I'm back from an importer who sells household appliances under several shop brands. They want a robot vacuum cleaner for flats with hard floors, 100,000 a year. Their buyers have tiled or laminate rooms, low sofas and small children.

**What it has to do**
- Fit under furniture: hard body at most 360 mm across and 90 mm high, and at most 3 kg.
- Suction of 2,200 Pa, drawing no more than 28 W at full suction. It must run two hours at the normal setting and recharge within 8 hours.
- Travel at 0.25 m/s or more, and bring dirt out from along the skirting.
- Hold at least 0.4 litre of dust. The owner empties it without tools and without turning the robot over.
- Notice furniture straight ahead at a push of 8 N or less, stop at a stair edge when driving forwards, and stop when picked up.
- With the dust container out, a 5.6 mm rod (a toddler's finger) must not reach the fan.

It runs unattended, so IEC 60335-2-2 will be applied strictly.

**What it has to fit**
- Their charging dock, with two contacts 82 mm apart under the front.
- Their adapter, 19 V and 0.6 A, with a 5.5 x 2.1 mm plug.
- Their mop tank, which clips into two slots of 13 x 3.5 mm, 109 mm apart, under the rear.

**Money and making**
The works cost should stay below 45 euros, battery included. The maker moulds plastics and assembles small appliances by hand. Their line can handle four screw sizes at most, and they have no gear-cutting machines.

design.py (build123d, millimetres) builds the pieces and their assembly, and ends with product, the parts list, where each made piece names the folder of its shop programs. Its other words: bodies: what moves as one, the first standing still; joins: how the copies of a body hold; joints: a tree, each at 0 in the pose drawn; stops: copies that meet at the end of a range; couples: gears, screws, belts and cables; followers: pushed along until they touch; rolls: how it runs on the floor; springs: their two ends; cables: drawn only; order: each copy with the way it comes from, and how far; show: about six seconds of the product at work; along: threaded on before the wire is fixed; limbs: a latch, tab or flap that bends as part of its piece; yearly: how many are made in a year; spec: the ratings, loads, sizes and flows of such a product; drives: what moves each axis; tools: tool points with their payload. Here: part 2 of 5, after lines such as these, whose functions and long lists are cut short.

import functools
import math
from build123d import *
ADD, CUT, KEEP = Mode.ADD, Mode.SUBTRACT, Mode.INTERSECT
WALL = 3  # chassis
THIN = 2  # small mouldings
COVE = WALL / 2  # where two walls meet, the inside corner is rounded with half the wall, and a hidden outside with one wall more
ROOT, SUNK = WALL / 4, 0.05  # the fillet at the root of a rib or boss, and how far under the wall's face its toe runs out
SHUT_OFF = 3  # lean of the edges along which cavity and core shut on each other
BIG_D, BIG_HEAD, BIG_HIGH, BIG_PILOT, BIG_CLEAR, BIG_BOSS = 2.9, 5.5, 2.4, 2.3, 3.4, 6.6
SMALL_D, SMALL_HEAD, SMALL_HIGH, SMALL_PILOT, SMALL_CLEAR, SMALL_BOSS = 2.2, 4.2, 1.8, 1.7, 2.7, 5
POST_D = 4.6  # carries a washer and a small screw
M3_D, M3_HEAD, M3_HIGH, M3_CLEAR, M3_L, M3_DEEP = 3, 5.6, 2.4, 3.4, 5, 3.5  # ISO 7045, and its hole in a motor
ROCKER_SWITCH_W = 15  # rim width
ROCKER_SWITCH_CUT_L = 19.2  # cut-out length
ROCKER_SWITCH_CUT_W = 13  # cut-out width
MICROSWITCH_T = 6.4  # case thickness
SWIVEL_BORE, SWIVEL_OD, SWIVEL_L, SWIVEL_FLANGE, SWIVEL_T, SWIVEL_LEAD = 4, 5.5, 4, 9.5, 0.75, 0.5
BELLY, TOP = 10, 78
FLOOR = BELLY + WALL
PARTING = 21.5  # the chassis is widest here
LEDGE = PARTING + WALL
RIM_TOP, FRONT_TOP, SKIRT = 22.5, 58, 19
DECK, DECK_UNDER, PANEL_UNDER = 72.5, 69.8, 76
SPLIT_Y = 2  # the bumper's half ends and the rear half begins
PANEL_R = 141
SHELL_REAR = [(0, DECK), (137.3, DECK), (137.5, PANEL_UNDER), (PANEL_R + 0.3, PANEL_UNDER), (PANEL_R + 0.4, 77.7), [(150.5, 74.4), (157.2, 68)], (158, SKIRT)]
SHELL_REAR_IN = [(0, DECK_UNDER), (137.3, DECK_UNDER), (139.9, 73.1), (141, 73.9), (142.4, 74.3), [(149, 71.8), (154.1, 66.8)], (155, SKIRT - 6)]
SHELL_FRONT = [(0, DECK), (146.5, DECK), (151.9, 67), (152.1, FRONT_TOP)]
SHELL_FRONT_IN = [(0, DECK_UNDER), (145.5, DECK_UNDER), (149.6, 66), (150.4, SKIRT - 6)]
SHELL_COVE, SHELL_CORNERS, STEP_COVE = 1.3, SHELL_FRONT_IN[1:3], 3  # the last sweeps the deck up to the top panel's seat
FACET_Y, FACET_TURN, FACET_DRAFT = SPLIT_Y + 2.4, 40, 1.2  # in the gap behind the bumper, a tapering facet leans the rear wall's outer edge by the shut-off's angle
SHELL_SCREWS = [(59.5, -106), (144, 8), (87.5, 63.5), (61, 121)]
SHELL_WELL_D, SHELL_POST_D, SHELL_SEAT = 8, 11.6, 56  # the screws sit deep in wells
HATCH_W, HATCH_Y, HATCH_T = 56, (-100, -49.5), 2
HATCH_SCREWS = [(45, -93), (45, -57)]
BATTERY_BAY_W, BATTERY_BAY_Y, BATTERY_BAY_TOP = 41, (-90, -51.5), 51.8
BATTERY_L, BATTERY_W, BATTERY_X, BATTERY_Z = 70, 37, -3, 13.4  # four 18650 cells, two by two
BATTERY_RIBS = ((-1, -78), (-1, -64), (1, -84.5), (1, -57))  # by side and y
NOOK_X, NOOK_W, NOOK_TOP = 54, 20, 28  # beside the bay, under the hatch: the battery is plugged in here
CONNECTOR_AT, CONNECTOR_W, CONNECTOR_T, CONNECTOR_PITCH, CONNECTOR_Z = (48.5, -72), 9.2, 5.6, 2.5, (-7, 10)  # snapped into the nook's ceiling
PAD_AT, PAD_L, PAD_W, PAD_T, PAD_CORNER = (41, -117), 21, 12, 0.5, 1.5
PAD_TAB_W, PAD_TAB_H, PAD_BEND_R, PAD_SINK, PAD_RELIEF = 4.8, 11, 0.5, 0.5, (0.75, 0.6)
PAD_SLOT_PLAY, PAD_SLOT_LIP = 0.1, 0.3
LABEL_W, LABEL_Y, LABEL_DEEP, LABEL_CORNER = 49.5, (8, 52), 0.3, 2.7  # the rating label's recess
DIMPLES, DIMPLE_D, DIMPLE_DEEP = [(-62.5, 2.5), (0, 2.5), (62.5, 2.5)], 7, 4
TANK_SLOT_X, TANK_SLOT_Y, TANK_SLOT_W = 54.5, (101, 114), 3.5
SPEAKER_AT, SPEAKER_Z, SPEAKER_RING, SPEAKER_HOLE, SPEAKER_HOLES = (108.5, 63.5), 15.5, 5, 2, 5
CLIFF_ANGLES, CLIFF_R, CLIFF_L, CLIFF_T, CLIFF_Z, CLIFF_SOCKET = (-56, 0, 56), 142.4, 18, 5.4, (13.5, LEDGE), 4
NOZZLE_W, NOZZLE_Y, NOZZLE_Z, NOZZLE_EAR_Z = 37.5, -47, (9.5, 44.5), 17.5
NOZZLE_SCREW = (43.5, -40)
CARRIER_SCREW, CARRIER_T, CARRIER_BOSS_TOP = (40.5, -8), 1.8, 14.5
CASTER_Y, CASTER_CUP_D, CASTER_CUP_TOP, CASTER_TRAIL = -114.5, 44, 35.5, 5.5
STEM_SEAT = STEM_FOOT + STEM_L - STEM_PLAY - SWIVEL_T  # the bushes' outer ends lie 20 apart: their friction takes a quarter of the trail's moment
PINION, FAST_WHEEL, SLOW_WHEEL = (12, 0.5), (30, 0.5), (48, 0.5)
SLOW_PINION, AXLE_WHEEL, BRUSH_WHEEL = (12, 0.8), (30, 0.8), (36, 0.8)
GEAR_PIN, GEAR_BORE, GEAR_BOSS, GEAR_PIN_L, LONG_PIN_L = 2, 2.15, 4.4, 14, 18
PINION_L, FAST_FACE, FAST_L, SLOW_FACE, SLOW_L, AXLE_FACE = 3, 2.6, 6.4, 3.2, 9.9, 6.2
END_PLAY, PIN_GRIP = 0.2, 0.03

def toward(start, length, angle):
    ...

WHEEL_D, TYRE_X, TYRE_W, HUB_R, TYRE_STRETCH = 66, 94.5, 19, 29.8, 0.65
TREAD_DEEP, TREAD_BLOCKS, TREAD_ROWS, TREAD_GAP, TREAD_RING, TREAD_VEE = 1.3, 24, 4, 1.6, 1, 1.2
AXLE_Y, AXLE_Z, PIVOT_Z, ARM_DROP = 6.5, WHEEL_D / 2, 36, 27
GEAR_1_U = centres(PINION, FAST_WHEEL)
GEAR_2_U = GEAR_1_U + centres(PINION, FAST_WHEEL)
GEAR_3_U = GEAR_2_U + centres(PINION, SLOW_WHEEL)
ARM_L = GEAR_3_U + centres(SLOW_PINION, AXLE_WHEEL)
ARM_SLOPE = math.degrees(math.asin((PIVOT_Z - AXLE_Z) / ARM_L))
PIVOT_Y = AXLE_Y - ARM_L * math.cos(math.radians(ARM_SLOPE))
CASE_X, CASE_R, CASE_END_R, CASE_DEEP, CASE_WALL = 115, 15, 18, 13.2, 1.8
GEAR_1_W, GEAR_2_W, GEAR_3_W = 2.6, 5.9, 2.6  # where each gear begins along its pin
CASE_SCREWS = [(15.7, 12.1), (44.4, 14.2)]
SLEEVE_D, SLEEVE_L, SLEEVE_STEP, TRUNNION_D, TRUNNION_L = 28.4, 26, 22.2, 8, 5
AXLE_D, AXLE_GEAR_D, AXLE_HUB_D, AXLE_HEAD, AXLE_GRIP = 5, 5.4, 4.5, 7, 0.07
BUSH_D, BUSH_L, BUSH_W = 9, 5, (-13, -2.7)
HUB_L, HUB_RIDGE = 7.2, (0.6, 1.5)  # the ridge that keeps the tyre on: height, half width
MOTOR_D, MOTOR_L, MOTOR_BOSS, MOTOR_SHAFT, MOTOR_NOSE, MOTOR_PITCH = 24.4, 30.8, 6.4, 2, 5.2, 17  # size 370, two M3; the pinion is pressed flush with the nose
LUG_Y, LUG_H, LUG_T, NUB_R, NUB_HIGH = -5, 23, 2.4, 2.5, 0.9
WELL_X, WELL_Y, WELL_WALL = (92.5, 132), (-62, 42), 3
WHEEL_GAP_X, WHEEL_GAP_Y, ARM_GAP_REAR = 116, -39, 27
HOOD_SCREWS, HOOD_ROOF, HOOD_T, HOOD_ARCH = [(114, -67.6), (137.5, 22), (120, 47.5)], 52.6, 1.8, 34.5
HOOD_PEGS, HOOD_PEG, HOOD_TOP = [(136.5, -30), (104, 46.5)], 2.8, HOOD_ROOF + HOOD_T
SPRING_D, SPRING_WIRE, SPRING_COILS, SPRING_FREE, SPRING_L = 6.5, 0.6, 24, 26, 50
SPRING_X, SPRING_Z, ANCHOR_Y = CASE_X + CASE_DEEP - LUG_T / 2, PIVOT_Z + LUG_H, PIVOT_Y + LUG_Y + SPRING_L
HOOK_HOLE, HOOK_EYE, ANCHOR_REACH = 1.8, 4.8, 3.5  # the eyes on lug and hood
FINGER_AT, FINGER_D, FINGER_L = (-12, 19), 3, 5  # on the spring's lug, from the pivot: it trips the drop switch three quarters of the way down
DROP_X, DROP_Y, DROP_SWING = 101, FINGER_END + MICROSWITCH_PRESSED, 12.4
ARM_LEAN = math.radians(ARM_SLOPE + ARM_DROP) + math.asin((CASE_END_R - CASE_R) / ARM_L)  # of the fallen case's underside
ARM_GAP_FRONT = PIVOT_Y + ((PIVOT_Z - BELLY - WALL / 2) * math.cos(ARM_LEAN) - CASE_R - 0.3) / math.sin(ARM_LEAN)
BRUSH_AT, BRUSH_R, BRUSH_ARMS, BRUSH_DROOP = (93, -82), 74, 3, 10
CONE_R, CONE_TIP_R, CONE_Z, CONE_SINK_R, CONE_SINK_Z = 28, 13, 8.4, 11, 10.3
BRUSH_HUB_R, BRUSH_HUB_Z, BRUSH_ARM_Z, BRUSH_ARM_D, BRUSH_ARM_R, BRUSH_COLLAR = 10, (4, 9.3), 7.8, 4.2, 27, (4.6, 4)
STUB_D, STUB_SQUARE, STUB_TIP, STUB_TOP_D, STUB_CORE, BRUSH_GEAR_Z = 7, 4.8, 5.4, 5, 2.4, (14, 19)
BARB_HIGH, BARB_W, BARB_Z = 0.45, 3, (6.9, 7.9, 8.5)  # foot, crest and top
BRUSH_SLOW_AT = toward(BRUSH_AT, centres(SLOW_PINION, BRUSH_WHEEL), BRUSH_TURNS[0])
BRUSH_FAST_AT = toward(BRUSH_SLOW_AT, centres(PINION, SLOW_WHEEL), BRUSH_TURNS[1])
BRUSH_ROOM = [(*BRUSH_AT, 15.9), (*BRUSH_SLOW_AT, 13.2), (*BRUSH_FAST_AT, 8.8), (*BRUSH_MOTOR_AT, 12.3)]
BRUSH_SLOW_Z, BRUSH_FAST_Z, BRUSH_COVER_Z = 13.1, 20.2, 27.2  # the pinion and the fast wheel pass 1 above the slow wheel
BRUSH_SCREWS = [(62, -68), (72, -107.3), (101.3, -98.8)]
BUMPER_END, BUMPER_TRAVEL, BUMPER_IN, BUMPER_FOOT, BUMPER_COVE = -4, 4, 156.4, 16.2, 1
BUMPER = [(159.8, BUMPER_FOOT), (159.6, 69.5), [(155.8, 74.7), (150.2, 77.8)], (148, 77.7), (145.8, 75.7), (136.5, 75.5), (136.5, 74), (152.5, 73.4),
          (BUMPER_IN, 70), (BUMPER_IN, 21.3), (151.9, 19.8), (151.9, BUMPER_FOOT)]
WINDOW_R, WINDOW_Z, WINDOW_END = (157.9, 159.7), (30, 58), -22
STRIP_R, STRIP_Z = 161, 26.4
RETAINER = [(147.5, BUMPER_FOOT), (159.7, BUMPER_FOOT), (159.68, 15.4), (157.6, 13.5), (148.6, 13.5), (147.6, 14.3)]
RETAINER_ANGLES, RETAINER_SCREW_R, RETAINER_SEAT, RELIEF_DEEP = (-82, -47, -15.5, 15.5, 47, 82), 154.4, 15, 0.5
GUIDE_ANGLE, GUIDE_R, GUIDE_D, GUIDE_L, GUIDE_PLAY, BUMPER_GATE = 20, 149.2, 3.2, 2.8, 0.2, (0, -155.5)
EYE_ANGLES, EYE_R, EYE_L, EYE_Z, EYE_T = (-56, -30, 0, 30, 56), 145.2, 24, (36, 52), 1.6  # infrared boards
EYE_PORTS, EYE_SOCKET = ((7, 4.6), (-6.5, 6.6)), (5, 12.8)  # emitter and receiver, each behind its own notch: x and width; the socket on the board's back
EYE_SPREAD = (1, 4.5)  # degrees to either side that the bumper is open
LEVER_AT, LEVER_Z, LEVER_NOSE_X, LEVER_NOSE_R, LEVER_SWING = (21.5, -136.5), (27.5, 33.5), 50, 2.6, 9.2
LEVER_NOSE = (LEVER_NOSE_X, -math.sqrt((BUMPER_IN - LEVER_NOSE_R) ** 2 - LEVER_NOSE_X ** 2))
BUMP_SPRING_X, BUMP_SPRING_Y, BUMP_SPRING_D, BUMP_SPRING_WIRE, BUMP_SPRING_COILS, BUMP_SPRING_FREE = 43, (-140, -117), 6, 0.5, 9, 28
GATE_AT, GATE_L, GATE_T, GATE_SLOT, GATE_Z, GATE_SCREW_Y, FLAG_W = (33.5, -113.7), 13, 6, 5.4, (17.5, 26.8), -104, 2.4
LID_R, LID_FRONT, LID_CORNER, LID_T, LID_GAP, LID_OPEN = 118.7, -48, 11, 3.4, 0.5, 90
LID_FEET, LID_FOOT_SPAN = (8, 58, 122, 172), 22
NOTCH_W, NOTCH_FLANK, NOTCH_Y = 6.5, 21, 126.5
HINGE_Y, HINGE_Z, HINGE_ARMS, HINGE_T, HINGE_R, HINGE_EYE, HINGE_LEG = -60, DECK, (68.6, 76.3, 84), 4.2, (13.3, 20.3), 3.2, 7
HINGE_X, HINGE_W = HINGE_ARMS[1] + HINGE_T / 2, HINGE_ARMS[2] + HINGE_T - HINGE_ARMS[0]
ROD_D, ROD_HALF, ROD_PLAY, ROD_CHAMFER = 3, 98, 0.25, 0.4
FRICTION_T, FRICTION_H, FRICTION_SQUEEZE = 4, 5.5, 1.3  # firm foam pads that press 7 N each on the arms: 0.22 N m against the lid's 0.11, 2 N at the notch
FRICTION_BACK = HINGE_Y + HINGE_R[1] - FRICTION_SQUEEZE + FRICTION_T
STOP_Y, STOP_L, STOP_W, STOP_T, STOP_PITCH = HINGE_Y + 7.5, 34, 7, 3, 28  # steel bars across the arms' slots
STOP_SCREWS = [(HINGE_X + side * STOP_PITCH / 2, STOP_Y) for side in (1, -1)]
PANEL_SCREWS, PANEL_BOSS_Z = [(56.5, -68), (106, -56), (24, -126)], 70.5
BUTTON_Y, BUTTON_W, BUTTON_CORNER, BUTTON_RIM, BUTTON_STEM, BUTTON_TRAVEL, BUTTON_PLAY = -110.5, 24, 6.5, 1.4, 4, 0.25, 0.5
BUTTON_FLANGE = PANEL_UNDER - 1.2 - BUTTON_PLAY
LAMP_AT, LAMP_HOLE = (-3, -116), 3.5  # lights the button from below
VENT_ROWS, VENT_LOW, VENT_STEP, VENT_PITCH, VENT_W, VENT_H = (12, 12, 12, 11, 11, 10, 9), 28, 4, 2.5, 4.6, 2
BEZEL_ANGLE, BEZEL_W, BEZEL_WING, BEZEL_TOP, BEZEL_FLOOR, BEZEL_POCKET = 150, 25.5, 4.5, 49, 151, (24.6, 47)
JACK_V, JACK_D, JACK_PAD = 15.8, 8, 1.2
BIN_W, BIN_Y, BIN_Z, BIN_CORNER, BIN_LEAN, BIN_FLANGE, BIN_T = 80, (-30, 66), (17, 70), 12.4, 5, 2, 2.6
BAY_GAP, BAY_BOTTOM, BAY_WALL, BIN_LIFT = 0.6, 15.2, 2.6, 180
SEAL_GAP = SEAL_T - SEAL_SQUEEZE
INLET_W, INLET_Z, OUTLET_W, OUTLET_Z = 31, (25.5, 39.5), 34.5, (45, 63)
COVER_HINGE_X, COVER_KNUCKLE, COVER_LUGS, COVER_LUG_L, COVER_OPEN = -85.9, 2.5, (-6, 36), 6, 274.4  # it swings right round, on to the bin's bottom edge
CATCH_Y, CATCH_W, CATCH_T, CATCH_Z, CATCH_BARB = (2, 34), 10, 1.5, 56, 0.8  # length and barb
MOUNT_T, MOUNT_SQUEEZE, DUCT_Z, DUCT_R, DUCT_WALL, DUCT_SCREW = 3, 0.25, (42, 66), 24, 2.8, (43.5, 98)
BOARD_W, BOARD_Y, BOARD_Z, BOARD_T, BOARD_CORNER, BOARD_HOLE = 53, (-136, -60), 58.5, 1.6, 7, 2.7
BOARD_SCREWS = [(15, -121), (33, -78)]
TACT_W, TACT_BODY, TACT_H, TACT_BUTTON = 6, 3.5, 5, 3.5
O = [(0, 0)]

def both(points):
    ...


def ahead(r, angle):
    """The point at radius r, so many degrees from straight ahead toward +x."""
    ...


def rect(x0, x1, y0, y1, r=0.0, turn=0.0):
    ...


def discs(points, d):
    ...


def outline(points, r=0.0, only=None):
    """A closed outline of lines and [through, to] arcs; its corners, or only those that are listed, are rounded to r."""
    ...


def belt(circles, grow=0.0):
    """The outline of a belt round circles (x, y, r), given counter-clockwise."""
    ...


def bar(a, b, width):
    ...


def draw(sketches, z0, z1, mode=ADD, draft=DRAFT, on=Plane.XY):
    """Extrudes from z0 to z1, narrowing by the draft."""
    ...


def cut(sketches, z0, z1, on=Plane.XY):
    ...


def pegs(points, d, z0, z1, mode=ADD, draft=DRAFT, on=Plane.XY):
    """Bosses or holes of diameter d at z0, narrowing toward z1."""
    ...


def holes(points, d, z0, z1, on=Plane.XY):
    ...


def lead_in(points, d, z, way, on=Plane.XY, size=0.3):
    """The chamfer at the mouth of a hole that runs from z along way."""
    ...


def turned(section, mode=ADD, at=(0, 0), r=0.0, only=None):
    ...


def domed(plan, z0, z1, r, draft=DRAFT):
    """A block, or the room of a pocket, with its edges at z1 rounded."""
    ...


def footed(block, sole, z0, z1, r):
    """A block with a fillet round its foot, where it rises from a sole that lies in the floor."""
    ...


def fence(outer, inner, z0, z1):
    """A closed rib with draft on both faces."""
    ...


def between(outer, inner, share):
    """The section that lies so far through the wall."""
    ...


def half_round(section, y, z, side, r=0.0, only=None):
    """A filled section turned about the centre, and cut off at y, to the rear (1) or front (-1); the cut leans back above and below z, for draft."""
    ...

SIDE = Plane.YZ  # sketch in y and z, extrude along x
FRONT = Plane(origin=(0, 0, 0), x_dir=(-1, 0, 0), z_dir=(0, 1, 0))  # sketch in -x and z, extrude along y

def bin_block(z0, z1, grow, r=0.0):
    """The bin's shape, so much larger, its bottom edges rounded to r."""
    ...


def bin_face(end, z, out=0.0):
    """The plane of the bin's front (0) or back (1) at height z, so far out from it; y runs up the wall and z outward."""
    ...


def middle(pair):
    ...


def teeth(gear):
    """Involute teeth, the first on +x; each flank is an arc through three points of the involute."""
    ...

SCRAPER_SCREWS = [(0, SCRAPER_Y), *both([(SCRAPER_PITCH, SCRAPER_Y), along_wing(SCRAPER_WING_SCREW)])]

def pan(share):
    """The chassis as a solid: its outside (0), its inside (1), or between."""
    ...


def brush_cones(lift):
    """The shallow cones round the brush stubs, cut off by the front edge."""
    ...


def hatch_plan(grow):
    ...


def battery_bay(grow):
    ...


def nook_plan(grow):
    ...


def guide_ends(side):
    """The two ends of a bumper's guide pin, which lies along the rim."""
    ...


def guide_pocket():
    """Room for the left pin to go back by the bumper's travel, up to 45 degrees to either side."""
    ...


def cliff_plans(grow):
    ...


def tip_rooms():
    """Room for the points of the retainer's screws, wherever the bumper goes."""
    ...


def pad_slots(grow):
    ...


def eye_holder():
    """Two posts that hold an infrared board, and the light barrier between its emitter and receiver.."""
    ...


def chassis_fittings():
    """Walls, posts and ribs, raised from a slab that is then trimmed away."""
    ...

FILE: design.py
@functools.cache
def make_chassis():
    spots = lambda points: both([points] if isinstance(points, tuple) else points)
    with BuildPart() as p:
        add([pan(0), brush_cones(0)])
        add([pan(1), brush_cones(WALL)], mode=CUT)
        add(chassis_fittings())
        draw(cliff_plans(1.7), PARTING + 1, CLIFF_Z[0] - 1.5)
        add([Rot(0, 0, a) * eye_holder() for a in EYE_ANGLES])

        # brush bearings and gear pins
        pegs(spots(BRUSH_AT), 2 * BRUSH_ROOM[0][2] - 0.4, PARTING, BRUSH_GEAR_Z[0] - 0.5, CUT)  # the gear clears the front wall
        with BuildPart(mode=ADD):
            pegs(spots(BRUSH_AT), 2 * CONE_SINK_R + 3, CONE_Z + 1, CONE_SINK_Z + WALL)
            pegs(spots(BRUSH_AT), STUB_D + 4.2, CONE_SINK_Z, BRUSH_GEAR_Z[0] - END_PLAY / 2)
            pegs(spots(BRUSH_SLOW_AT), GEAR_BOSS + 0.6, BELLY, BRUSH_SLOW_Z - END_PLAY / 2)
            pegs(spots(BRUSH_FAST_AT), GEAR_BOSS + 0.2, BELLY + 1, BRUSH_FAST_Z - END_PLAY / 2)
        with BuildPart(mode=CUT):
            pegs(spots(BRUSH_AT), 2 * CONE_SINK_R, 0, CONE_SINK_Z, draft=0)
            pegs(spots(BRUSH_AT), STUB_D + 0.25, 0, LEDGE, draft=0)
            pegs(spots(BRUSH_SLOW_AT), GEAR_PIN - PIN_GRIP, BRUSH_COVER_Z + 1 - LONG_PIN_L, LEDGE, draft=0)
            pegs(spots(BRUSH_FAST_AT), GEAR_PIN - PIN_GRIP, BRUSH_COVER_Z + 1 - GEAR_PIN_L, LEDGE, draft=0)

        # pockets from below
        cut(hatch_plan(0), 0, BELLY + HATCH_T)
        add(domed(battery_bay(0), BELLY + 1, BATTERY_BAY_TOP, COVE), mode=CUT)
        draw([rect(BATTERY_X + s * (BATTERY_L / 2 + 0.3), s * (BATTERY_BAY_W + 1), y - 1.1, y + 1.1) for s, y in BATTERY_RIBS], BATTERY_BAY_TOP + 1, FLOOR + 3)
        with BuildPart(mode=CUT):
            add([domed(discs([(0, CASTER_Y)], CASTER_CUP_D), BELLY - 1, CASTER_CUP_TOP, COVE, 1), domed(nook_plan(0), BELLY + 1, NOOK_TOP, THIN / 2)])
            pegs(spots(SHELL_SCREWS), SHELL_WELL_D, BELLY - 1, SHELL_SEAT - WALL, draft=0.8)
            pegs(DIMPLES, DIMPLE_D, BELLY, BELLY + DIMPLE_DEEP, draft=3)
            draw([rect(x - 14, x + 14, y - 9, y + 9, 3) for x, y in spots(PAD_AT)], 0, BELLY + PAD_SINK, draft=0)
            draw(outline([(LABEL_CORNER - LABEL_W, LABEL_Y[0]), (LABEL_W, LABEL_Y[0]), (LABEL_W, LABEL_Y[1]), (-LABEL_W, LABEL_Y[1]), (-LABEL_W, LABEL_Y[0] + LABEL_CORNER)], 1), 0, BELLY + LABEL_DEEP, draft=0)

        # openings in the floor
        inner, outer, rear = WELL_X[0] + 0.5, WELL_X[1] - 0.5, WELL_Y[1] - 0.5
        gap = outline([(inner, WHEEL_GAP_Y), (WHEEL_GAP_X - 1.5, WHEEL_GAP_Y), (WHEEL_GAP_X - 1.5, ARM_GAP_FRONT), (outer, ARM_GAP_FRONT),
                       (outer, ARM_GAP_REAR), (WHEEL_GAP_X, ARM_GAP_REAR), (WHEEL_GAP_X, rear), (inner, rear)], 0.9)
        cut([gap, gap.mirror(Plane.YZ), rect(-NOZZLE_W - 0.1, NOZZLE_W + 0.1, NOZZLE_Y - 0.1, bin_face(0, NOZZLE_EAR_Z, SEAL_GAP).origin.Y + 0.1, 1),
             *[rect(x - TANK_SLOT_W / 2, x + TANK_SLOT_W / 2, *TANK_SLOT_Y) for x in (TANK_SLOT_X, -TANK_SLOT_X)],
             *pad_slots(0), discs(SCRAPER_SCREWS, SMALL_BOSS + 0.4), discs([SPEAKER_AT, *[toward(SPEAKER_AT, SPEAKER_RING, 360 * k / SPEAKER_HOLES - 90) for k in range(SPEAKER_HOLES)]], SPEAKER_HOLE)], 0, FLOOR + 1)
        draw(pad_slots(PAD_SLOT_LIP), FLOOR, FLOOR - PAD_SLOT_LIP - 0.1, CUT, 45)  # the pads' lugs are bent over this lip
        bevel = outline([(ARM_GAP_FRONT, BELLY + WALL / 2), (ARM_GAP_FRONT + 1, BELLY + WALL / 2), (ARM_GAP_FRONT + 1, FLOOR), (ARM_GAP_FRONT - WALL / 2 / math.tan(ARM_LEAN), FLOOR)])
        for side in (1, -1):  # clear the fallen arm, and its end under the ledge
            cut(bevel, side * (WHEEL_GAP_X - 2.5), side * outer, SIDE)
            holes([(PIVOT_Y, PIVOT_Z)], 2 * CASE_R + 1.2, side * (CASE_X + 5), side * (CASE_X + CASE_DEEP + CASE_WALL + 0.6), SIDE)
        draw(cliff_plans(0.12), LEDGE + 0.01, CLIFF_Z[0], CUT)
        cut(cliff_plans(-0.9), 0, CLIFF_Z[0])
        cut(Pos(*CONNECTOR_AT) * rect(-CONNECTOR_T / 2 - 0.1, CONNECTOR_T / 2 + 0.1, -CONNECTOR_W / 2 - 0.1, CONNECTOR_W / 2 + 0.1), NOOK_TOP, NOOK_TOP + THIN)

        # front wall: guide pockets, slots for the infrared boards, notches for their eyes and the levers
        cut([guide_pocket(), guide_pocket().mirror(Plane.YZ)], PARTING - COVE, LEVER_Z[0] - 1)
        tip_rooms()
        draw([rect(-EYE_L / 2 - 0.3, EYE_L / 2 + 0.3, -EYE_R - 0.25, -EYE_R + EYE_T + 0.25, turn=a) for a in EYE_ANGLES], EYE_Z[1], EYE_Z[0], CUT)
        draw([rect(x - w / 2, x + w / 2, -155, -EYE_R - 3, turn=a) for a in EYE_ANGLES for x, w in EYE_PORTS], FRONT_TOP + 1, EYE_Z[0] + 4, CUT, 1.5)
        draw([rect(s * (LEVER_AT[0] + 8), s * (LEVER_NOSE_X + 7), -155, -136) for s in (1, -1)], FRONT_TOP + 1, LEVER_Z[0] - 1.5, CUT, 3)

        # holes for the caster's bushes and for screws
        pegs([(0, CASTER_Y)], SWIVEL_OD - 0.3, STEM_SEAT, CASTER_CUP_TOP, CUT)
        for mouth, way in ((CASTER_CUP_TOP, 1), (STEM_SEAT, -1)):
            holes([(0, CASTER_Y)], SWIVEL_OD - 0.05, mouth, mouth + way * SWIVEL_L)
            lead_in([(0, CASTER_Y)], SWIVEL_OD - 0.05, mouth, way)
        with BuildPart(mode=CUT):
            pegs(spots(SHELL_SCREWS), BIG_CLEAR, SHELL_SEAT - 3, SHELL_SEAT, draft=0)
            pegs(spots(SHELL_SCREWS), BIG_BOSS + 1, SHELL_SEAT + 1, SHELL_SEAT, draft=20)
            pegs(spots(HOOD_SCREWS), BIG_PILOT + 0.1, PIVOT_Z, FLOOR + 2.4)
            pegs(spots(DUCT_SCREW), BIG_PILOT + 0.1, DUCT_Z[0], FLOOR + 2.4)
            pegs(spots(BRUSH_SCREWS), SMALL_PILOT + 0.06, BRUSH_COVER_Z, BRUSH_COVER_Z - 8)
            pegs(spots(LEVER_AT), SMALL_PILOT + 0.08, LEVER_Z[1] + END_PLAY, FLOOR + 3)
            pegs(spots([NOZZLE_SCREW, (GATE_AT[0], GATE_SCREW_Y)]), SMALL_PILOT, FLOOR - 0.6, NOZZLE_EAR_Z, draft=0)
            pegs(spots(BOARD_SCREWS), SMALL_PILOT, BOARD_Z - 5.6, BOARD_Z, draft=0)
            pegs(spots(HATCH_SCREWS), SMALL_PILOT, BELLY, 18.2, draft=0)
            pegs(spots(CARRIER_SCREW), SMALL_PILOT, 0, BIN_Z[0] - 1.4, draft=0)
    return p.part


def dome(share):
    """The top shell as a solid: its outside (0), its inside (1), or between."""
    y = SPLIT_Y + WALL * share
    with BuildPart() as p:
        add(half_round(between(SHELL_REAR, SHELL_REAR_IN, share), y + 0.2, FRONT_TOP * (share < 1), 1, STEP_COVE, SHELL_REAR[1:2]))
        if share == 1:  # where the rear wall turns in behind the bumper
            fillet([e for e in p.faces().sort_by(Axis.Y)[0].edges() if e.bounding_box().size.Z > FRONT_TOP / 2], SHELL_COVE)
        add(half_round(between(SHELL_FRONT, SHELL_FRONT_IN, share), y + 2, 90, -1, SHELL_COVE, SHELL_CORNERS))
    return p.part


def bay(grow, top=DECK, bottom=BAY_BOTTOM):
    """The bin's bay, with the pockets for its hinge and catches."""
    edge = BIN_W + BIN_FLANGE
    with BuildPart() as p:
        add(bin_block(bottom, top, BIN_FLANGE + BAY_GAP + grow))
        side = grow * 0.6
        pocket = rect(COVER_HINGE_X - COVER_KNUCKLE - BAY_GAP - side, -BIN_W + 5, COVER_LUGS[0] - 2 - side, COVER_LUGS[1] + COVER_LUG_L + 2 + side, SHELL_COVE + 0.3 + side)
        add(domed(pocket, top, 66 - grow, SHELL_COVE + side))
        if grow == BAY_WALL:
            fillet([e for e in p.edges(Select.NEW) if e.center().Z < top - 0.01], COVE)
        draw(rect(BIN_W - 5, edge + 3.5 + side, CATCH_Y[0] - CATCH_W - side, CATCH_Y[1] + CATCH_W + side, 1 + side), top, CATCH_Z - 6 - grow)
    return p.part


def bezel_window():
    """Its sides lean, since cavity and core shut along them"""
    w = BEZEL_W + 0.3 + (BEZEL_TOP - SKIRT + 1) * math.tan(math.radians(SHUT_OFF))
    with BuildPart() as p:
        draw(rect(140, 170, -w, w, turn=BEZEL_ANGLE), SKIRT - 1, BEZEL_TOP, draft=SHUT_OFF)
    return p.part


def vents():
    with BuildSketch() as s:
        with Locations(*[(-157 * math.sin(math.radians(k * VENT_PITCH)), VENT_LOW + row * VENT_STEP) for row, n in enumerate(VENT_ROWS) for k in range(-n, n + 1)]):
            Rectangle(VENT_W, VENT_H)
    return s.sketch


def deck_ribs():
    """The screw bosses and the ribs that stiffen the deck, filleted into it.."""
    root, bosses, cross = DECK_UNDER + 1, both(SHELL_SCREWS[:1] + SHELL_SCREWS[2:]), (88, 89.8)
    with BuildSketch() as grid:
        add([rect(s * x - 0.9, s * x + 0.9, BIN_Y[1] + 3.6, math.sqrt(134 ** 2 - x ** 2)) for s in (1, -1) for x in (44, 70)] + [rect(s * 44, s * 100, *cross) for s in (1, -1)])
        fillet([v for v in grid.vertices().filter_by_position(Axis.Y, cross[0] - 0.1, cross[1] + 0.1) if abs(v.X) < 99], SHELL_COVE)
    with BuildPart() as ribs:
        pegs(bosses, BIG_BOSS + 0.2, root, SHELL_SEAT)
        draw(grid.sketch, root, DECK_UNDER - 7)
        draw([rect(s * x - 1, s * x + 1, y, BIN_Y[0] - 3.6) for s in (1, -1) for x, y in ((HINGE_X - STOP_L / 2 - 1.2, -99), (HINGE_X + STOP_L / 2 + 1.2, -78))], root, DECK_UNDER - 6)
        draw([rect(s * (DROP_X + 5.5), s * (DROP_X + 7.3), DROP_Y - 6, DROP_Y + 2) for s in (1, -1)], root, HOOD_TOP + MICROSWITCH_T + 0.3)  # keep the drop switches on their pins
    with BuildSketch() as sole:
        add([discs(O, 2 * SHELL_REAR_IN[1][0] - 1), discs(bosses, BIG_BOSS + 2 * SHELL_COVE)])
    with BuildPart() as p:
        add(footed(ribs.part, sole.sketch, DECK - 0.1, DECK_UNDER + SUNK, ROOT))
        pegs(O, 2 * (SHELL_REAR_IN[2][0] - 0.7), DECK, SHELL_SEAT, KEEP, 0)
    return p.part


@functools.cache
def make_top_shell():
    with BuildPart() as p:
        add(dome(0))
        add(dome(1), mode=CUT)
        pegs(O, 310.9, SKIRT - 1, LEDGE + 0.3, CUT, 1)
        add(bay(BAY_WALL, DECK - 1))
        fillet(p.edges(Select.NEW), SHELL_COVE)
        add(deck_ribs())
        add(bay(0, DECK + 1, BAY_BOTTOM - 1), mode=CUT)
        draw(rect(-NOZZLE_W - 1, NOZZLE_W + 1, BIN_Y[0] - 12, BIN_Y[0] + 12), BAY_BOTTOM - 1, NOZZLE_Z[1] + 0.5, CUT)
        draw(rect(-OUTLET_W - 5.5, OUTLET_W + 5.5, BIN_Y[1] - 12, BIN_Y[1] + 12), BAY_BOTTOM - 1, DUCT_Z[1] + 1.2, CUT)

        # under the deck
        pegs(both(SHELL_SCREWS[1:2]), BIG_BOSS + 0.3, PANEL_UNDER - 0.7, SHELL_SEAT)
        draw([bar((s * (SHELL_SCREWS[2][0] - 2), SHELL_SCREWS[2][1] - 1), (s * (SHELL_SCREWS[2][0] - 5.4), SHELL_SCREWS[2][1] - 2.7), 2.4) for s in (1, -1)], DECK_UNDER + 1, SHELL_SEAT + 1.5)
        draw([rect(-0.9, 0.9, -EYE_R - 1.4, -EYE_R + 5, turn=a) for a in EYE_ANGLES], DECK_UNDER + 1, EYE_Z[1] + 0.2)  # keep the infrared boards down
        draw(rect(-ROD_HALF - 4, ROD_HALF + 4, HINGE_Y - 3.4, HINGE_Y + 3.4, 1), DECK_UNDER + 1, DECK_UNDER - 0.6)
        draw([rect(s * (HINGE_X - STOP_L / 2 - 1), s * (HINGE_X + STOP_L / 2 + 1), FRICTION_BACK - 0.03, FRICTION_BACK + THIN) for s in (1, -1)], DECK_UNDER + 1, DECK - FRICTION_H - 0.5)  # back the friction pads
        pegs(both(PANEL_SCREWS), SMALL_BOSS + 3.6, DECK_UNDER + 1, PANEL_BOSS_Z - THIN)
        pegs([(0, BUTTON_Y)], BUTTON_STEM + 4, DECK_UNDER + 1, DECK_UNDER - 3)
        pegs(both(SHELL_SCREWS), BIG_PILOT + 0.1, SHELL_SEAT, DECK_UNDER, CUT)
        holes([LAMP_AT], LAMP_HOLE, DECK_UNDER, DECK)
        holes(both(PANEL_SCREWS), SMALL_BOSS + 0.3, PANEL_BOSS_Z, DECK)
        holes(both(PANEL_SCREWS), SMALL_CLEAR, PANEL_BOSS_Z - THIN, DECK)
        holes(both(STOP_SCREWS), M3_CLEAR, DECK_UNDER, DECK)
        holes(both(STOP_SCREWS), M3_HEAD + 0.4, DECK_UNDER, DECK + STOP_T - M3_L)
        holes([(0, BUTTON_Y)], BUTTON_STEM + 0.4, DECK_UNDER - 3, DECK)

        # on the deck: the bumper's slideway, the hinge rod's groove, slots for the lid's arms
        with BuildPart(mode=ADD):
            turned([(PANEL_R, DECK - 1), (PANEL_R + 0.2, 73.6), (PANEL_R + 1.8, 73.6), (PANEL_R + 2, DECK - 1)])
            cut(rect(-200, 200, BUMPER_END, 200), 0, TOP)
        cut(rect(-ROD_HALF - 0.6, ROD_HALF + 0.6, HINGE_Y - ROD_D / 2 - 0.1, HINGE_Y + ROD_D / 2 + 0.1), HINGE_Z - ROD_D / 2, TOP)
        cut([rect(x - HINGE_W / 2 - 0.4, x + HINGE_W / 2 + 0.4, HINGE_Y - HINGE_LEG - 0.5, FRICTION_BACK, 0.4) for x in (HINGE_X, -HINGE_X)], DECK_UNDER - 1, TOP)

        # rear wall
        cut(vents(), 120, 170, FRONT)
        add(bezel_window(), mode=CUT)
        draw([Pos(s * SHELL_REAR[-1][0], FACET_Y) * rect(0, s * 8, -6, 6, turn=-s * FACET_TURN) for s in (1, -1)], SKIRT, FRONT_TOP, CUT, FACET_DRAFT)
    return p.part


# ---- Top panel, lid, button

def lid_plan(grow):
    r = LID_R + grow
    with BuildSketch() as s:
        Circle(r)
        add(rect(-r, r, -r - 1, LID_FRONT - grow), mode=CUT)
        fillet(s.vertices().group_by(Axis.Y)[0], LID_CORNER + grow)
    return s.sketch


def button_plan(inset):
    w = BUTTON_W / 2 - inset
    return rect(-w, w, -w, w, BUTTON_CORNER - inset)


def notch_plan(grow):
    flank, w = NOTCH_FLANK + 2 * grow, NOTCH_W + grow / 3
    return outline([(-flank, LID_R - 8), (flank, LID_R - 8), (flank, LID_R - 3), (w, NOTCH_Y + grow), (-w, NOTCH_Y + grow), (-flank, LID_R - 3)], 2)


@functools.cache
def make_top_panel():
    with BuildPart() as p:
        turned([(0, PANEL_UNDER), (PANEL_R, PANEL_UNDER), (PANEL_R - 0.02, TOP - 0.4), (PANEL_R - 0.4, TOP), (0, TOP)])
        draw([lid_plan(LID_GAP + 1.7), notch_plan(1.6)], PANEL_UNDER, DECK)
        draw([lid_plan(LID_GAP), notch_plan(0)], TOP, DECK, CUT)
        cut([rect(x - STOP_L / 2 - 0.5, x + STOP_L / 2 + 0.5, HINGE_Y, LID_FRONT + 1) for x in (HINGE_X, -HINGE_X)], DECK - 1, PANEL_UNDER)
        pegs(both(PANEL_SCREWS), SMALL_BOSS, PANEL_UNDER, PANEL_BOSS_Z)
        holes(both(PANEL_SCREWS), SMALL_PILOT, PANEL_BOSS_Z, PANEL_UNDER)
        draw([rect(x - 0.7, x + 0.7, HINGE_Y - 3.5, HINGE_Y + 3.5) for x in (-91, -66, 0, 66, 91)], PANEL_UNDER, HINGE_Z + ROD_D / 2)  # bear on the hinge rod
        draw([rect(-0.7, 0.7, -132, -88, turn=a) for a in (-45, -22, 22, 45)], PANEL_UNDER, DECK)
        cut(Pos(0, BUTTON_Y) * button_plan(-0.1), PANEL_UNDER, TOP)
    return p.part


HINGE = Plane(origin=(0, HINGE_Y, HINGE_Z), x_dir=(0, 1, 0), z_dir=(1, 0, 0))


def gooseneck():
    """The lid's arm, in y and z about the hinge. Its leg meets the far edge of the steel stop when the lid is open."""
    (inner, outer), under = HINGE_R, TOP - LID_T - HINGE_Z + 1
    on_circle = lambda r, x=None, y=None: (x, -math.sqrt(r * r - x * x)) if y is None else (math.sqrt(r * r - y * y), y)
    with BuildSketch() as s:
        add(outline([(0.1 - HINGE_EYE, 0), (-HINGE_LEG - 0.1, -10), on_circle(outer, 0.1 - HINGE_LEG), [toward((0, 0), outer, -45), on_circle(outer, y=under)], on_circle(inner, y=under),
                     [toward((0, 0), inner, -30), (0, -inner)], (0, HINGE_Y - STOP_Y - STOP_W / 2 + 1.2), (-0.8, 0)]))
        fillet(s.vertices().sort_by_distance((0, -inner))[0], 1.5)
        Circle(HINGE_EYE)
        Circle((ROD_D + ROD_PLAY) / 2, mode=CUT)
    return s.sketch


@functools.cache
def make_lid():
    under = TOP - LID_T
    with BuildSketch() as feet:
        Circle(LID_R - 1.1)
        Circle(LID_R - 2.8, mode=CUT)
        add([outline([(0, 0), toward((0, 0), 150, a - LID_FOOT_SPAN / 2), toward((0, 0), 150, a + LID_FOOT_SPAN / 2)]) for a in LID_FEET], mode=KEEP)
    with BuildPart() as p:
        draw(gooseneck(), -LID_R, LID_R, draft=0, on=HINGE)
        draw([rect(s * x, s * (x + HINGE_T), -90, -30) for x in HINGE_ARMS for s in (1, -1)], TOP, 50, KEEP)
        draw(lid_plan(0), TOP, under, draft=16)
        draw(rect(-NOTCH_W + 1, NOTCH_W - 1, LID_R - 3, LID_R + 0.1, 0.5), TOP, under)  # for the finger
        draw(feet.sketch, under, DECK, draft=1)
    return p.part


def make_hinge_rod():
    """Hard-drawn wire, shut in the deck's groove by the panel."""
    with BuildPart() as p:
        pegs(O, ROD_D, -ROD_HALF, ROD_HALF, draft=0, on=SIDE)
        chamfer(p.edges().filter_by(GeomType.CIRCLE), ROD_CHAMFER)
    return p.part

def make_lid_stop():
    return flat(rect(-STOP_L / 2, STOP_L / 2, -STOP_W / 2, STOP_W / 2), STOP_T, discs(both([(STOP_PITCH / 2, 0)]), M3_D))


def make_friction_pad():
    """Microcellular urethane, which takes little set.."""
    return flat(rect(-HINGE_W / 2, HINGE_W / 2, -FRICTION_H, 0, 0.5), FRICTION_T)


def make_button_rim():
    with BuildPart() as p:
        draw(button_plan(-1.8), PANEL_UNDER, PANEL_UNDER - 1.2, draft=0)
        draw(button_plan(0), PANEL_UNDER, TOP + 0.3, draft=0)
        chamfer(p.faces().sort_by(Axis.Z)[-1].edges(), 0.3)
        draw([rect(s * (BUTTON_W / 2 + 0.3), s * (BUTTON_W / 2 + 1.7), -4, 4) for s in (1, -1)], PANEL_UNDER - 1.2, DECK, draft=0)
        draw(button_plan(BUTTON_RIM), PANEL_UNDER - 1.2, TOP + 0.3, CUT)
    return p.part


def make_button():
    """It rests on the switch, with play under the rim, so that no tolerance holds the switch down."""
    with BuildPart() as p:
        draw(button_plan(BUTTON_RIM + 0.25), BUTTON_FLANGE, TOP)
        draw(button_plan(BUTTON_RIM - 0.9), BUTTON_FLANGE, BUTTON_FLANGE - 1, draft=0)
        draw(button_plan(BUTTON_RIM + 1.8), BUTTON_FLANGE - 1, TOP - 1.8, CUT, 1)
        pegs(O, BUTTON_STEM + 0.1, TOP - 1.8, BOARD_Z + BOARD_T + TACT_H)
        pegs(O, BUTTON_STEM - 2.3, BOARD_Z + BOARD_T + TACT_H, TOP - 1.8, CUT)
    return p.part


# ---- Bumper

def half_ring(section, end, r=0.0, only=None):
    with BuildPart() as p:
        turned(section, r=r, only=only)
        cut(rect(-200, 200, end, 200), 0, TOP + 1)
    return p.part


def band(r0, r1, z0, z1):
    return [(r0, z0), (r1, z0), (r1, z1), (r0, z1)]


RETAINER_SCREWS = [ahead(RETAINER_SCREW_R, a) for a in RETAINER_ANGLES]


def eye_openings():
    """Two for each board: the bar between them hides the spot where the window would mirror the emitter into the receiver."""
    across = lambda angle: -ahead(middle((BUMPER_IN, WINDOW_R[0])), angle)[0]
    return [rect(across(a + way * EYE_SPREAD[0]), across(a + way * EYE_SPREAD[1]), EYE_Z[0] + 2, EYE_Z[1] - 2, 1.5) for a in EYE_ANGLES for way in (1, -1)]


@functools.cache
def make_bumper():
    with BuildPart() as p:
        add(half_ring(BUMPER, BUMPER_END, BUMPER_COVE, BUMPER[8:10]))
        add(half_ring([(WINDOW_R[0], STRIP_Z), (165, STRIP_Z - 0.6), (165, WINDOW_Z[1] + 0.6), (WINDOW_R[0], WINDOW_Z[1])], WINDOW_END), mode=CUT)
        with BuildPart(mode=CUT):  # draft under the lip, toward its ends
            draw(outline([(-90, 73.37), (0, 74.3), (0, 73), (-90, 73)]), -160, 160, draft=0, on=SIDE)
            pegs(O, 2 * BUMPER[7][0], 73, TOP, KEEP, 0)
        cut(eye_openings(), -170, -60, FRONT)
        holes(RETAINER_SCREWS, SMALL_PILOT, BUMPER_FOOT, PARTING)
    return p.part


def make_bumper_window():
    with BuildPart() as p:
        (inner, outer), (low, high) = WINDOW_R, WINDOW_Z
        add(half_ring([(inner, low), (outer, low + 0.15), (outer, high - 0.15), (inner, high)], WINDOW_END - 0.2))
        draw(rect(-6, 6, 0.2 - outer, -inner), low, low + 1, draft=0)  # land for the gate
    return p.part


def make_buffer_strip():
    with BuildPart() as p:
        add(half_ring([(WINDOW_R[0], STRIP_Z), (STRIP_R - 0.8, STRIP_Z), [(STRIP_R, middle((STRIP_Z, WINDOW_Z[0]))), (STRIP_R - 0.8, WINDOW_Z[0] - 0.1)], (WINDOW_R[0], WINDOW_Z[0] - 0.1)], WINDOW_END - 0.2))
    return p.part


def gate_relief(reach=6):
    """Clears the bumper's gate mark"""
    return rect(-4.5, 4.5, BUMPER_GATE[1] - reach, BUMPER_GATE[1] + 1.8, 1)


def make_bumper_retainer():
    with BuildPart() as p:
        add(half_ring(RETAINER, BUMPER_END))
        draw([bar(*guide_ends(side), GUIDE_D + 0.1) for side in (1, -1)], BUMPER_FOOT, LEDGE + 0.5)
        draw([rect(-CLIFF_L / 2 - 7, CLIFF_L / 2 + 7, -151.6, -140, 1.5, turn=a) for a in CLIFF_ANGLES], 12, BUMPER_FOOT + 1, CUT)
        draw(gate_relief(), BUMPER_FOOT, BUMPER_FOOT - RELIEF_DEEP, CUT, 10)
        pegs(RETAINER_SCREWS, SMALL_CLEAR + 0.1, 12, BUMPER_FOOT, CUT, 1)
        pegs(RETAINER_SCREWS, SMALL_HEAD + 0.7, 12, RETAINER_SEAT, CUT, 1)
    return p.part


def make_bump_lever():
    """Its nose pushes the bumper forward."""
    local = lambda x, y: (x - LEVER_AT[0], y - LEVER_AT[1])
    nose, seat, flag = local(*LEVER_NOSE), local(BUMP_SPRING_X, BUMP_SPRING_Y[0]), local(GATE_AT[0], GATE_AT[1] - 0.9)
    half = (LEVER_Z[1] - LEVER_Z[0]) / 2
    plan = [discs(O, POST_D + 4.2), bar((0, 0), nose, 2.4), bar((0, 0), flag, 2.4), discs([nose], 2 * LEVER_NOSE_R), rect(seat[0] - 3.5, seat[0] + 3.5, seat[1] - 2.8, seat[1])]
    with BuildPart() as p:
        draw(plan, 0, half, draft=0)
        draw(plan, 0, -half, draft=0)
        pegs([(-seat[0], 0)], BUMP_SPRING_D - 2 * BUMP_SPRING_WIRE - 1.4, seat[1] - 1, seat[1] + 2.5, draft=8, on=FRONT)
        draw(rect(flag[0] - FLAG_W / 2, flag[0] + FLAG_W / 2, flag[1] - 0.7, flag[1] + 0.7), 0, GATE_Z[0] + 4 - middle(LEVER_Z))
        holes(O, POST_D + 0.35, -half, half)
        holes([nose], 1.8, -half, half)
    return p.part


def make_bump_lever_right():
    with BuildPart() as p:
        add(make_bump_lever().mirror(Plane.YZ))
    return p.part


def coil(outer, wire, length):
    with BuildPart() as p:
        pegs(O, outer, 0, length, draft=0)
        holes(O, outer - 2 * wire, 0, length)
    return p.part


def make_bumper_spring():
    return coil(BUMP_SPRING_D, BUMP_SPRING_WIRE, BUMP_SPRING_Y[1] - BUMP_SPRING_Y[0])


# ---- Switch bezel: x along the wall toward the front, y up, z outward

def bezel_pocket(grow):
    w = BEZEL_W - 2.2 + grow
    return outline([(w - 0.1, 155.4 - grow), (ROCKER_SWITCH_W / 2 + 2, BEZEL_FLOOR - grow), (0.2 - w, BEZEL_FLOOR - grow), (-w, 160), (w, 160)])


def bezel_block(low, high):
    """Between the bezel's sides. They lean with the window's, and draw in toward the face, so that the mould's halves shut along them."""
    lean = math.tan(math.radians(SHUT_OFF))
    w = lambda y, z: BEZEL_W + (BEZEL_TOP - y + middle((BEZEL_FLOOR, SHELL_REAR[-1][0])) - z) * lean
    with BuildPart() as p:
        loft([Pos(0, 0, z) * outline([(-w(low, z), low), (w(low, z), low), (w(high, z), high), (-w(high, z), high)]) for z in (145, 160)], ruled=True)
    return p.part


def make_switch_bezel():
    low, high = BEZEL_POCKET
    top = BEZEL_TOP - 0.15
    with BuildPart() as wings:  # behind the shell's wall
        draw(rect(-BEZEL_W - BEZEL_WING, BEZEL_W + BEZEL_WING, RIM_TOP, top), 145, 160, draft=0)
        pegs(O, 2 * 154.7, RIM_TOP, BEZEL_TOP, KEEP, 1, FRONT)
        add(bezel_block(RIM_TOP, top))
        cut(rect(2.4 - BEZEL_W, BEZEL_W - 2.4, RIM_TOP, top), 145, 160)
        holes(O, 2 * 152.6, RIM_TOP, BEZEL_TOP, FRONT)
        draw(bezel_pocket(THIN), RIM_TOP, top, draft=0, on=FRONT)
        draw(rect(-40, 40, RIM_TOP - 0.04, top), 158.5, 145, KEEP)
    with BuildPart() as p:
        add(bezel_block(SKIRT, low))
        pegs(O, 2 * 155.5, SKIRT, BEZEL_TOP, CUT, 1, FRONT)
        add(wings.part)
        pegs(O, 2 * 158, SKIRT, BEZEL_TOP, KEEP, 0.93, FRONT)
        with BuildPart(mode=CUT):
            draw(bezel_pocket(0), low - 1, high + 1, draft=0, on=FRONT)
            draw(rect(-40, 40, low - 0.15, high + 0.15), 160, 145, KEEP, 1)
        draw(rect(JACK_V - 6.3, JACK_V + 6.3, middle(BEZEL_POCKET) - 8, middle(BEZEL_POCKET) + 8, 1), BEZEL_FLOOR, BEZEL_FLOOR + JACK_PAD, draft=3)
        w, l = ROCKER_SWITCH_CUT_W / 2, ROCKER_SWITCH_CUT_L / 2 + 0.1
        cut([rect(-w, w, middle(BEZEL_POCKET) - l, middle(BEZEL_POCKET) + l), discs([(JACK_V, middle(BEZEL_POCKET))], JACK_D + 0.2)], 140, 160)
    return p.part


# ---- Gears, on their own axes

def make_motor_pinion():
    with BuildPart() as p:
        draw(teeth(PINION), 0, PINION_L, draft=0)
        holes(O, MOTOR_SHAFT - 0.04, 0, PINION_L)
        lead_in(O, MOTOR_SHAFT - 0.04, 0, 1)
    return p.part


def make_fast_gear():
    with BuildPart() as p:
        draw(teeth(FAST_WHEEL), 0, FAST_FACE, draft=0)
        draw(teeth(PINION), FAST_FACE, FAST_L, draft=0)
        add(fence(discs(O, 10.4), discs(O, 5.2), 0, 1.2), mode=CUT)
        holes(O, GEAR_BORE, 0, FAST_L)
    return p.part


def make_slow_gear():
    with BuildPart() as p:
        draw(teeth(SLOW_PINION), 0, SLOW_L - SLOW_FACE, draft=0)
        draw(teeth(SLOW_WHEEL), SLOW_L - SLOW_FACE, SLOW_L, draft=0)
        add(fence(discs(O, 19), discs(O, 5.2), SLOW_L, SLOW_L - 1.4), mode=CUT)
        holes(O, GEAR_BORE, 0, SLOW_L)
    return p.part


def make_axle_gear():
    with BuildPart() as p:
        draw(teeth(AXLE_WHEEL), 0, AXLE_FACE, draft=0)
        add([fence(discs(O, 17.4), discs(O, 9.8), z, z + way * 2) for z, way in ((0, 1), (AXLE_FACE, -1))], mode=CUT)
        holes(O, AXLE_GEAR_D - AXLE_GRIP, 0, AXLE_FACE)
        lead_in(O, AXLE_GEAR_D - AXLE_GRIP, AXLE_FACE, -1)
    return p.part


def barbs():
    """The stub's two barbs, in x and z."""
    (foot, crest, top), w = BARB_Z, STUB_SQUARE / 2 - 0.1
    half = [(w, foot), (w + 0.1 + BARB_HIGH, crest - 0.1), (w + 0.1 + BARB_HIGH, crest + 0.1), (w, top)]
    return outline(half + [(-x, z) for x, z in half[::-1]])


def make_brush_gear():
    """Output gear, journals and the square stub that the brush snaps on."""
    low, high = BRUSH_GEAR_Z
    with BuildPart() as p:
        draw(teeth(BRUSH_WHEEL), low, high, draft=0)
        add(fence(discs(O, 22), discs(O, 8), high, low + 2.2), mode=CUT)
        pegs(O, STUB_D + 0.06, low, BRUSH_HUB_Z[1])
        draw(rect(-STUB_SQUARE / 2, STUB_SQUARE / 2, -STUB_SQUARE / 2, STUB_SQUARE / 2, 0.6), BRUSH_HUB_Z[1], STUB_TIP)
        chamfer(p.faces().sort_by(Axis.Z)[0].edges(), 0.4)
        draw(barbs(), -BARB_W / 2, BARB_W / 2, draft=0, on=FRONT)
        pegs(O, STUB_TOP_D, high, high + 5)
        pegs(O, STUB_CORE + 0.3, high + 5, BRUSH_HUB_Z[1] + 1, CUT)
    return p.part


# ---- Wheel module

AXLE = [(ARM_L, 0)]
GEAR_PINS = [(GEAR_1_U, 0), (GEAR_2_U, 0), (GEAR_3_U, 0)]
GEAR_SPANS = [(GEAR_1_W, GEAR_1_W + FAST_L), (GEAR_2_W, GEAR_2_W + FAST_L), (GEAR_3_W, GEAR_3_W + SLOW_L)]
CASE_BOSSES = [(u, side * v) for u, v in CASE_SCREWS for side in (1, -1)]
MOTOR_SCREWS = [(0, MOTOR_PITCH / 2), (0, -MOTOR_PITCH / 2)]


def case_plan(grow):
    return belt([(0, 0, CASE_R), (ARM_L, 0, CASE_END_R)], grow)


def make_gear_case():
    level = lambda sketch: Rot(0, 0, ARM_SLOPE) * sketch  # features that are level when the arm is up
    eye, nose = [(LUG_Y - HOOK_HOLE / 2, LUG_H)], FINGER_AT[0] - FINGER_D / 2 - 0.3
    lug = outline([(LUG_Y + 3, CASE_R - 2), (LUG_Y, CASE_R + 2), (LUG_Y, LUG_H), (LUG_Y - 2.4, LUG_H + 1.5), (nose, FINGER_AT[1] + 1.6), (nose, FINGER_AT[1] - 2), (-10, 10)], 0.8)
    with BuildPart() as p:
        draw(case_plan(0), CASE_DEEP, 0)
        draw([level(lug), level(discs(eye, HOOK_EYE))], CASE_DEEP, CASE_DEEP - LUG_T, draft=0)
        cut(level(discs(eye, HOOK_HOLE)), CASE_DEEP - LUG_T, CASE_DEEP)  # for the spring's hook
        draw(level(discs([FINGER_AT], FINGER_D + 0.06)), CASE_DEEP - LUG_T, CASE_DEEP - LUG_T - FINGER_L)
        draw(discs([toward(AXLE[0], CASE_END_R + NUB_HIGH - NUB_R, 90 + ARM_SLOPE)], 2 * NUB_R + 0.1), CASE_DEEP, 0.5)  # upper stop
        add(domed(case_plan(-CASE_WALL), CASE_DEEP, THIN, CASE_WALL / 2), mode=CUT)
        draw([rect(CASE_R - 7.5, CASE_R - 1, -0.7, 0.7, turn=a) for a in (130, 175)], THIN, CASE_DEEP - 0.3)  # brace the wall against the spring's pull
        pegs(CASE_BOSSES, SMALL_BOSS - 0.2, THIN, CASE_DEEP)
        for at, (start, _) in zip(GEAR_PINS, GEAR_SPANS):
            pegs([at], GEAR_BOSS, THIN, start - END_PLAY / 2)
        pegs(O, 2 * CASE_R - 0.4, 0, -SLEEVE_STEP, draft=0.8)  # the sleeve round the motor is the arm's inner journal
        pegs(O, SLEEVE_D, -SLEEVE_STEP, -SLEEVE_L, draft=1)
        pegs(O, MOTOR_D + 0.9, -SLEEVE_L, 0, CUT)
        pegs(AXLE, BUSH_D + 4.4, THIN / 2, BUSH_W[0])
        fillet(p.edges(Select.NEW), THIN / 2)
        pegs(GEAR_PINS[1:], GEAR_BOSS, 0, -0.8)  # these pins bottom here, the first on the motor
        pegs(AXLE, BUSH_D - 2, BUSH_W[0], THIN, CUT)
        for mouth, floor, way in ((BUSH_W[0], BUSH_W[0] + BUSH_L, 1), (THIN, BUSH_W[1], -1)):
            holes(AXLE, BUSH_D - 0.08, mouth, floor)
            pegs(AXLE, BUSH_D + 0.1, mouth, floor - way * 2.4, CUT, 2.2)  # leads the bush in
            lead_in(AXLE, BUSH_D + 0.1, mouth, way)
        holes(O, MOTOR_BOSS + 0.1, 0, THIN)
        holes(MOTOR_SCREWS, M3_CLEAR, 0, THIN)
        holes(GEAR_PINS, GEAR_PIN - PIN_GRIP, 0, CASE_DEEP)
        pegs(CASE_BOSSES, SMALL_PILOT + 0.08, CASE_DEEP, THIN + 1, CUT)
    return p.part


def make_gear_case_right():
    with BuildPart() as p:
        add(make_gear_case().mirror(Plane.XZ))
    return p.part


def make_gear_cover():
    face, thrust = CASE_DEEP + CASE_WALL, WELL_X[1] - CASE_X - 0.4
    with BuildPart() as p:
        draw(case_plan(0), CASE_DEEP, face)
        for at, (_, end) in zip(GEAR_PINS, GEAR_SPANS):
            pegs([at], GEAR_BOSS, CASE_DEEP, end + END_PLAY / 2)
        turned([(0, face), (CASE_R - 3, face), (TRUNNION_D / 2 + 2.5, thrust), (0, thrust)])
        pegs(O, TRUNNION_D, face, face + TRUNNION_L)
        pegs(O, TRUNNION_D - 3.6, CASE_DEEP, face + TRUNNION_L - CASE_WALL, CUT)
        holes(GEAR_PINS, GEAR_PIN + 0.06, THIN, GEAR_PIN_L + 0.15)
        holes(CASE_BOSSES, SMALL_CLEAR, CASE_DEEP, face)
        holes(CASE_BOSSES, SMALL_HEAD + 0.5, face - 0.8, face)
    return p.part


AXLE_PROFILE = [(0, TYRE_X - CASE_X + 0.4), (AXLE_HUB_D / 2 - 0.3, TYRE_X - CASE_X + 0.4), (AXLE_HUB_D / 2, TYRE_X - CASE_X + 0.9), (AXLE_HUB_D / 2, TYRE_X - CASE_X + HUB_L),
                (AXLE_D / 2 - 0.03, TYRE_X - CASE_X + HUB_L + 0.3), (AXLE_D / 2 - 0.03, GEAR_3_W - 0.1), (AXLE_GEAR_D / 2, GEAR_3_W + 0.4), (AXLE_GEAR_D / 2, GEAR_3_W + AXLE_FACE),
                (AXLE_HEAD / 2, GEAR_3_W + AXLE_FACE), (AXLE_HEAD / 2, GEAR_3_W + AXLE_FACE + 1.7), (AXLE_HEAD / 2 - 0.4, GEAR_3_W + AXLE_FACE + 2.1), (0, GEAR_3_W + AXLE_FACE + 2.1)]


def make_wheel_axle():
    """Knurled under gear and hub."""
    with BuildPart() as p:
        turned(AXLE_PROFILE)
    return p.part


def ridge(r):
    high, half = HUB_RIDGE
    return [(r, TYRE_W / 2 - half), (r + high, TYRE_W / 2 - half / 2), (r + high, TYRE_W / 2 + half / 2), (r, TYRE_W / 2 + half)]


def make_wheel_hub():
    """Acetal, which bears the press fit for good and the bush's oil. It is pressed on to the axle's shoulder while the case is open, with the anvil on the axle's head."""
    with BuildPart() as p:
        turned([(0, 0), (HUB_R - 0.1, 0), *ridge(HUB_R), (HUB_R - 0.1, TYRE_W), (0, TYRE_W)])
        add(domed(discs(O, 2 * HUB_R - 2 * WALL), TYRE_W, WALL, COVE), mode=CUT)
        pegs(O, AXLE_HUB_D + 5.4, WALL - 1, HUB_L)
        fillet(p.edges(Select.NEW), THIN / 2)
        draw([rect(AXLE_HUB_D / 2 + 2, HUB_R - 1.5, -0.7, 0.7, turn=60 * k) for k in range(6)], WALL, HUB_L - 0.8)
        add(fence(discs(O, 2 * HUB_R - 6), discs(O, 14), 0, 0.5), mode=CUT)
        holes(O, AXLE_HUB_D - AXLE_GRIP, 0, HUB_L)
        lead_in(O, AXLE_HUB_D - AXLE_GRIP, HUB_L, -1)
    return p.part


def make_tyre():
    r, row = WHEEL_D / 2, TYRE_W / TREAD_ROWS
    grooves = [q for k in range(1, TREAD_ROWS) for q in ((r, k * row - TREAD_RING / 2), (r - TREAD_DEEP + 0.4, k * row - TREAD_RING / 3), (r - TREAD_DEEP + 0.4, k * row + TREAD_RING / 3), (r, k * row + TREAD_RING / 2))]
    line = [(0, 0), (0, row), (TREAD_VEE, 2 * row), (0, 3 * row), (0, TYRE_W)]  # straight across the outer rows, a vee across the middle ones
    sipe = outline([(u + TREAD_GAP / 2, z) for u, z in line] + [(u - TREAD_GAP / 2, z) for u, z in line[::-1]])
    with BuildPart() as p:
        turned([(HUB_R - TYRE_STRETCH, 0), (r - 0.7, 0), (r, 0.7), *grooves, (r, TYRE_W - 0.7), (r - 0.7, TYRE_W), (HUB_R - TYRE_STRETCH - 0.2, TYRE_W), *ridge(HUB_R - TYRE_STRETCH - 0.1)[::-1]])
        for k in range(TREAD_BLOCKS):
            cut(sipe, r - TREAD_DEEP, r + 1, Plane(Rot(0, 0, 360 * (k + 0.5) / TREAD_BLOCKS) * SIDE.location))
    return p.part


def wheel_arch(grow):
    with BuildPart() as p:
        draw(rect(TYRE_X - 1.7 - grow, TYRE_X + TYRE_W + 1.3 + grow, -40, 50), HOOD_ROOF - 1, TOP)
        pegs([(AXLE_Y, AXLE_Z)], 2 * (HOOD_ARCH + grow), 0, 200, KEEP, 0, SIDE)
        fillet([e for e in p.edges() if e.geom_type != GeomType.LINE], HOOD_T / 2 + grow)
    return p.part


def anchor_window(grow):
    """The opening under the spring's eye, through which it is moulded."""
    w = SPRING_D / 2 + 0.5 + grow
    return rect(SPRING_X - w, SPRING_X + w, ANCHOR_Y - HOOK_EYE / 2 - grow, ANCHOR_Y + ANCHOR_REACH + grow)
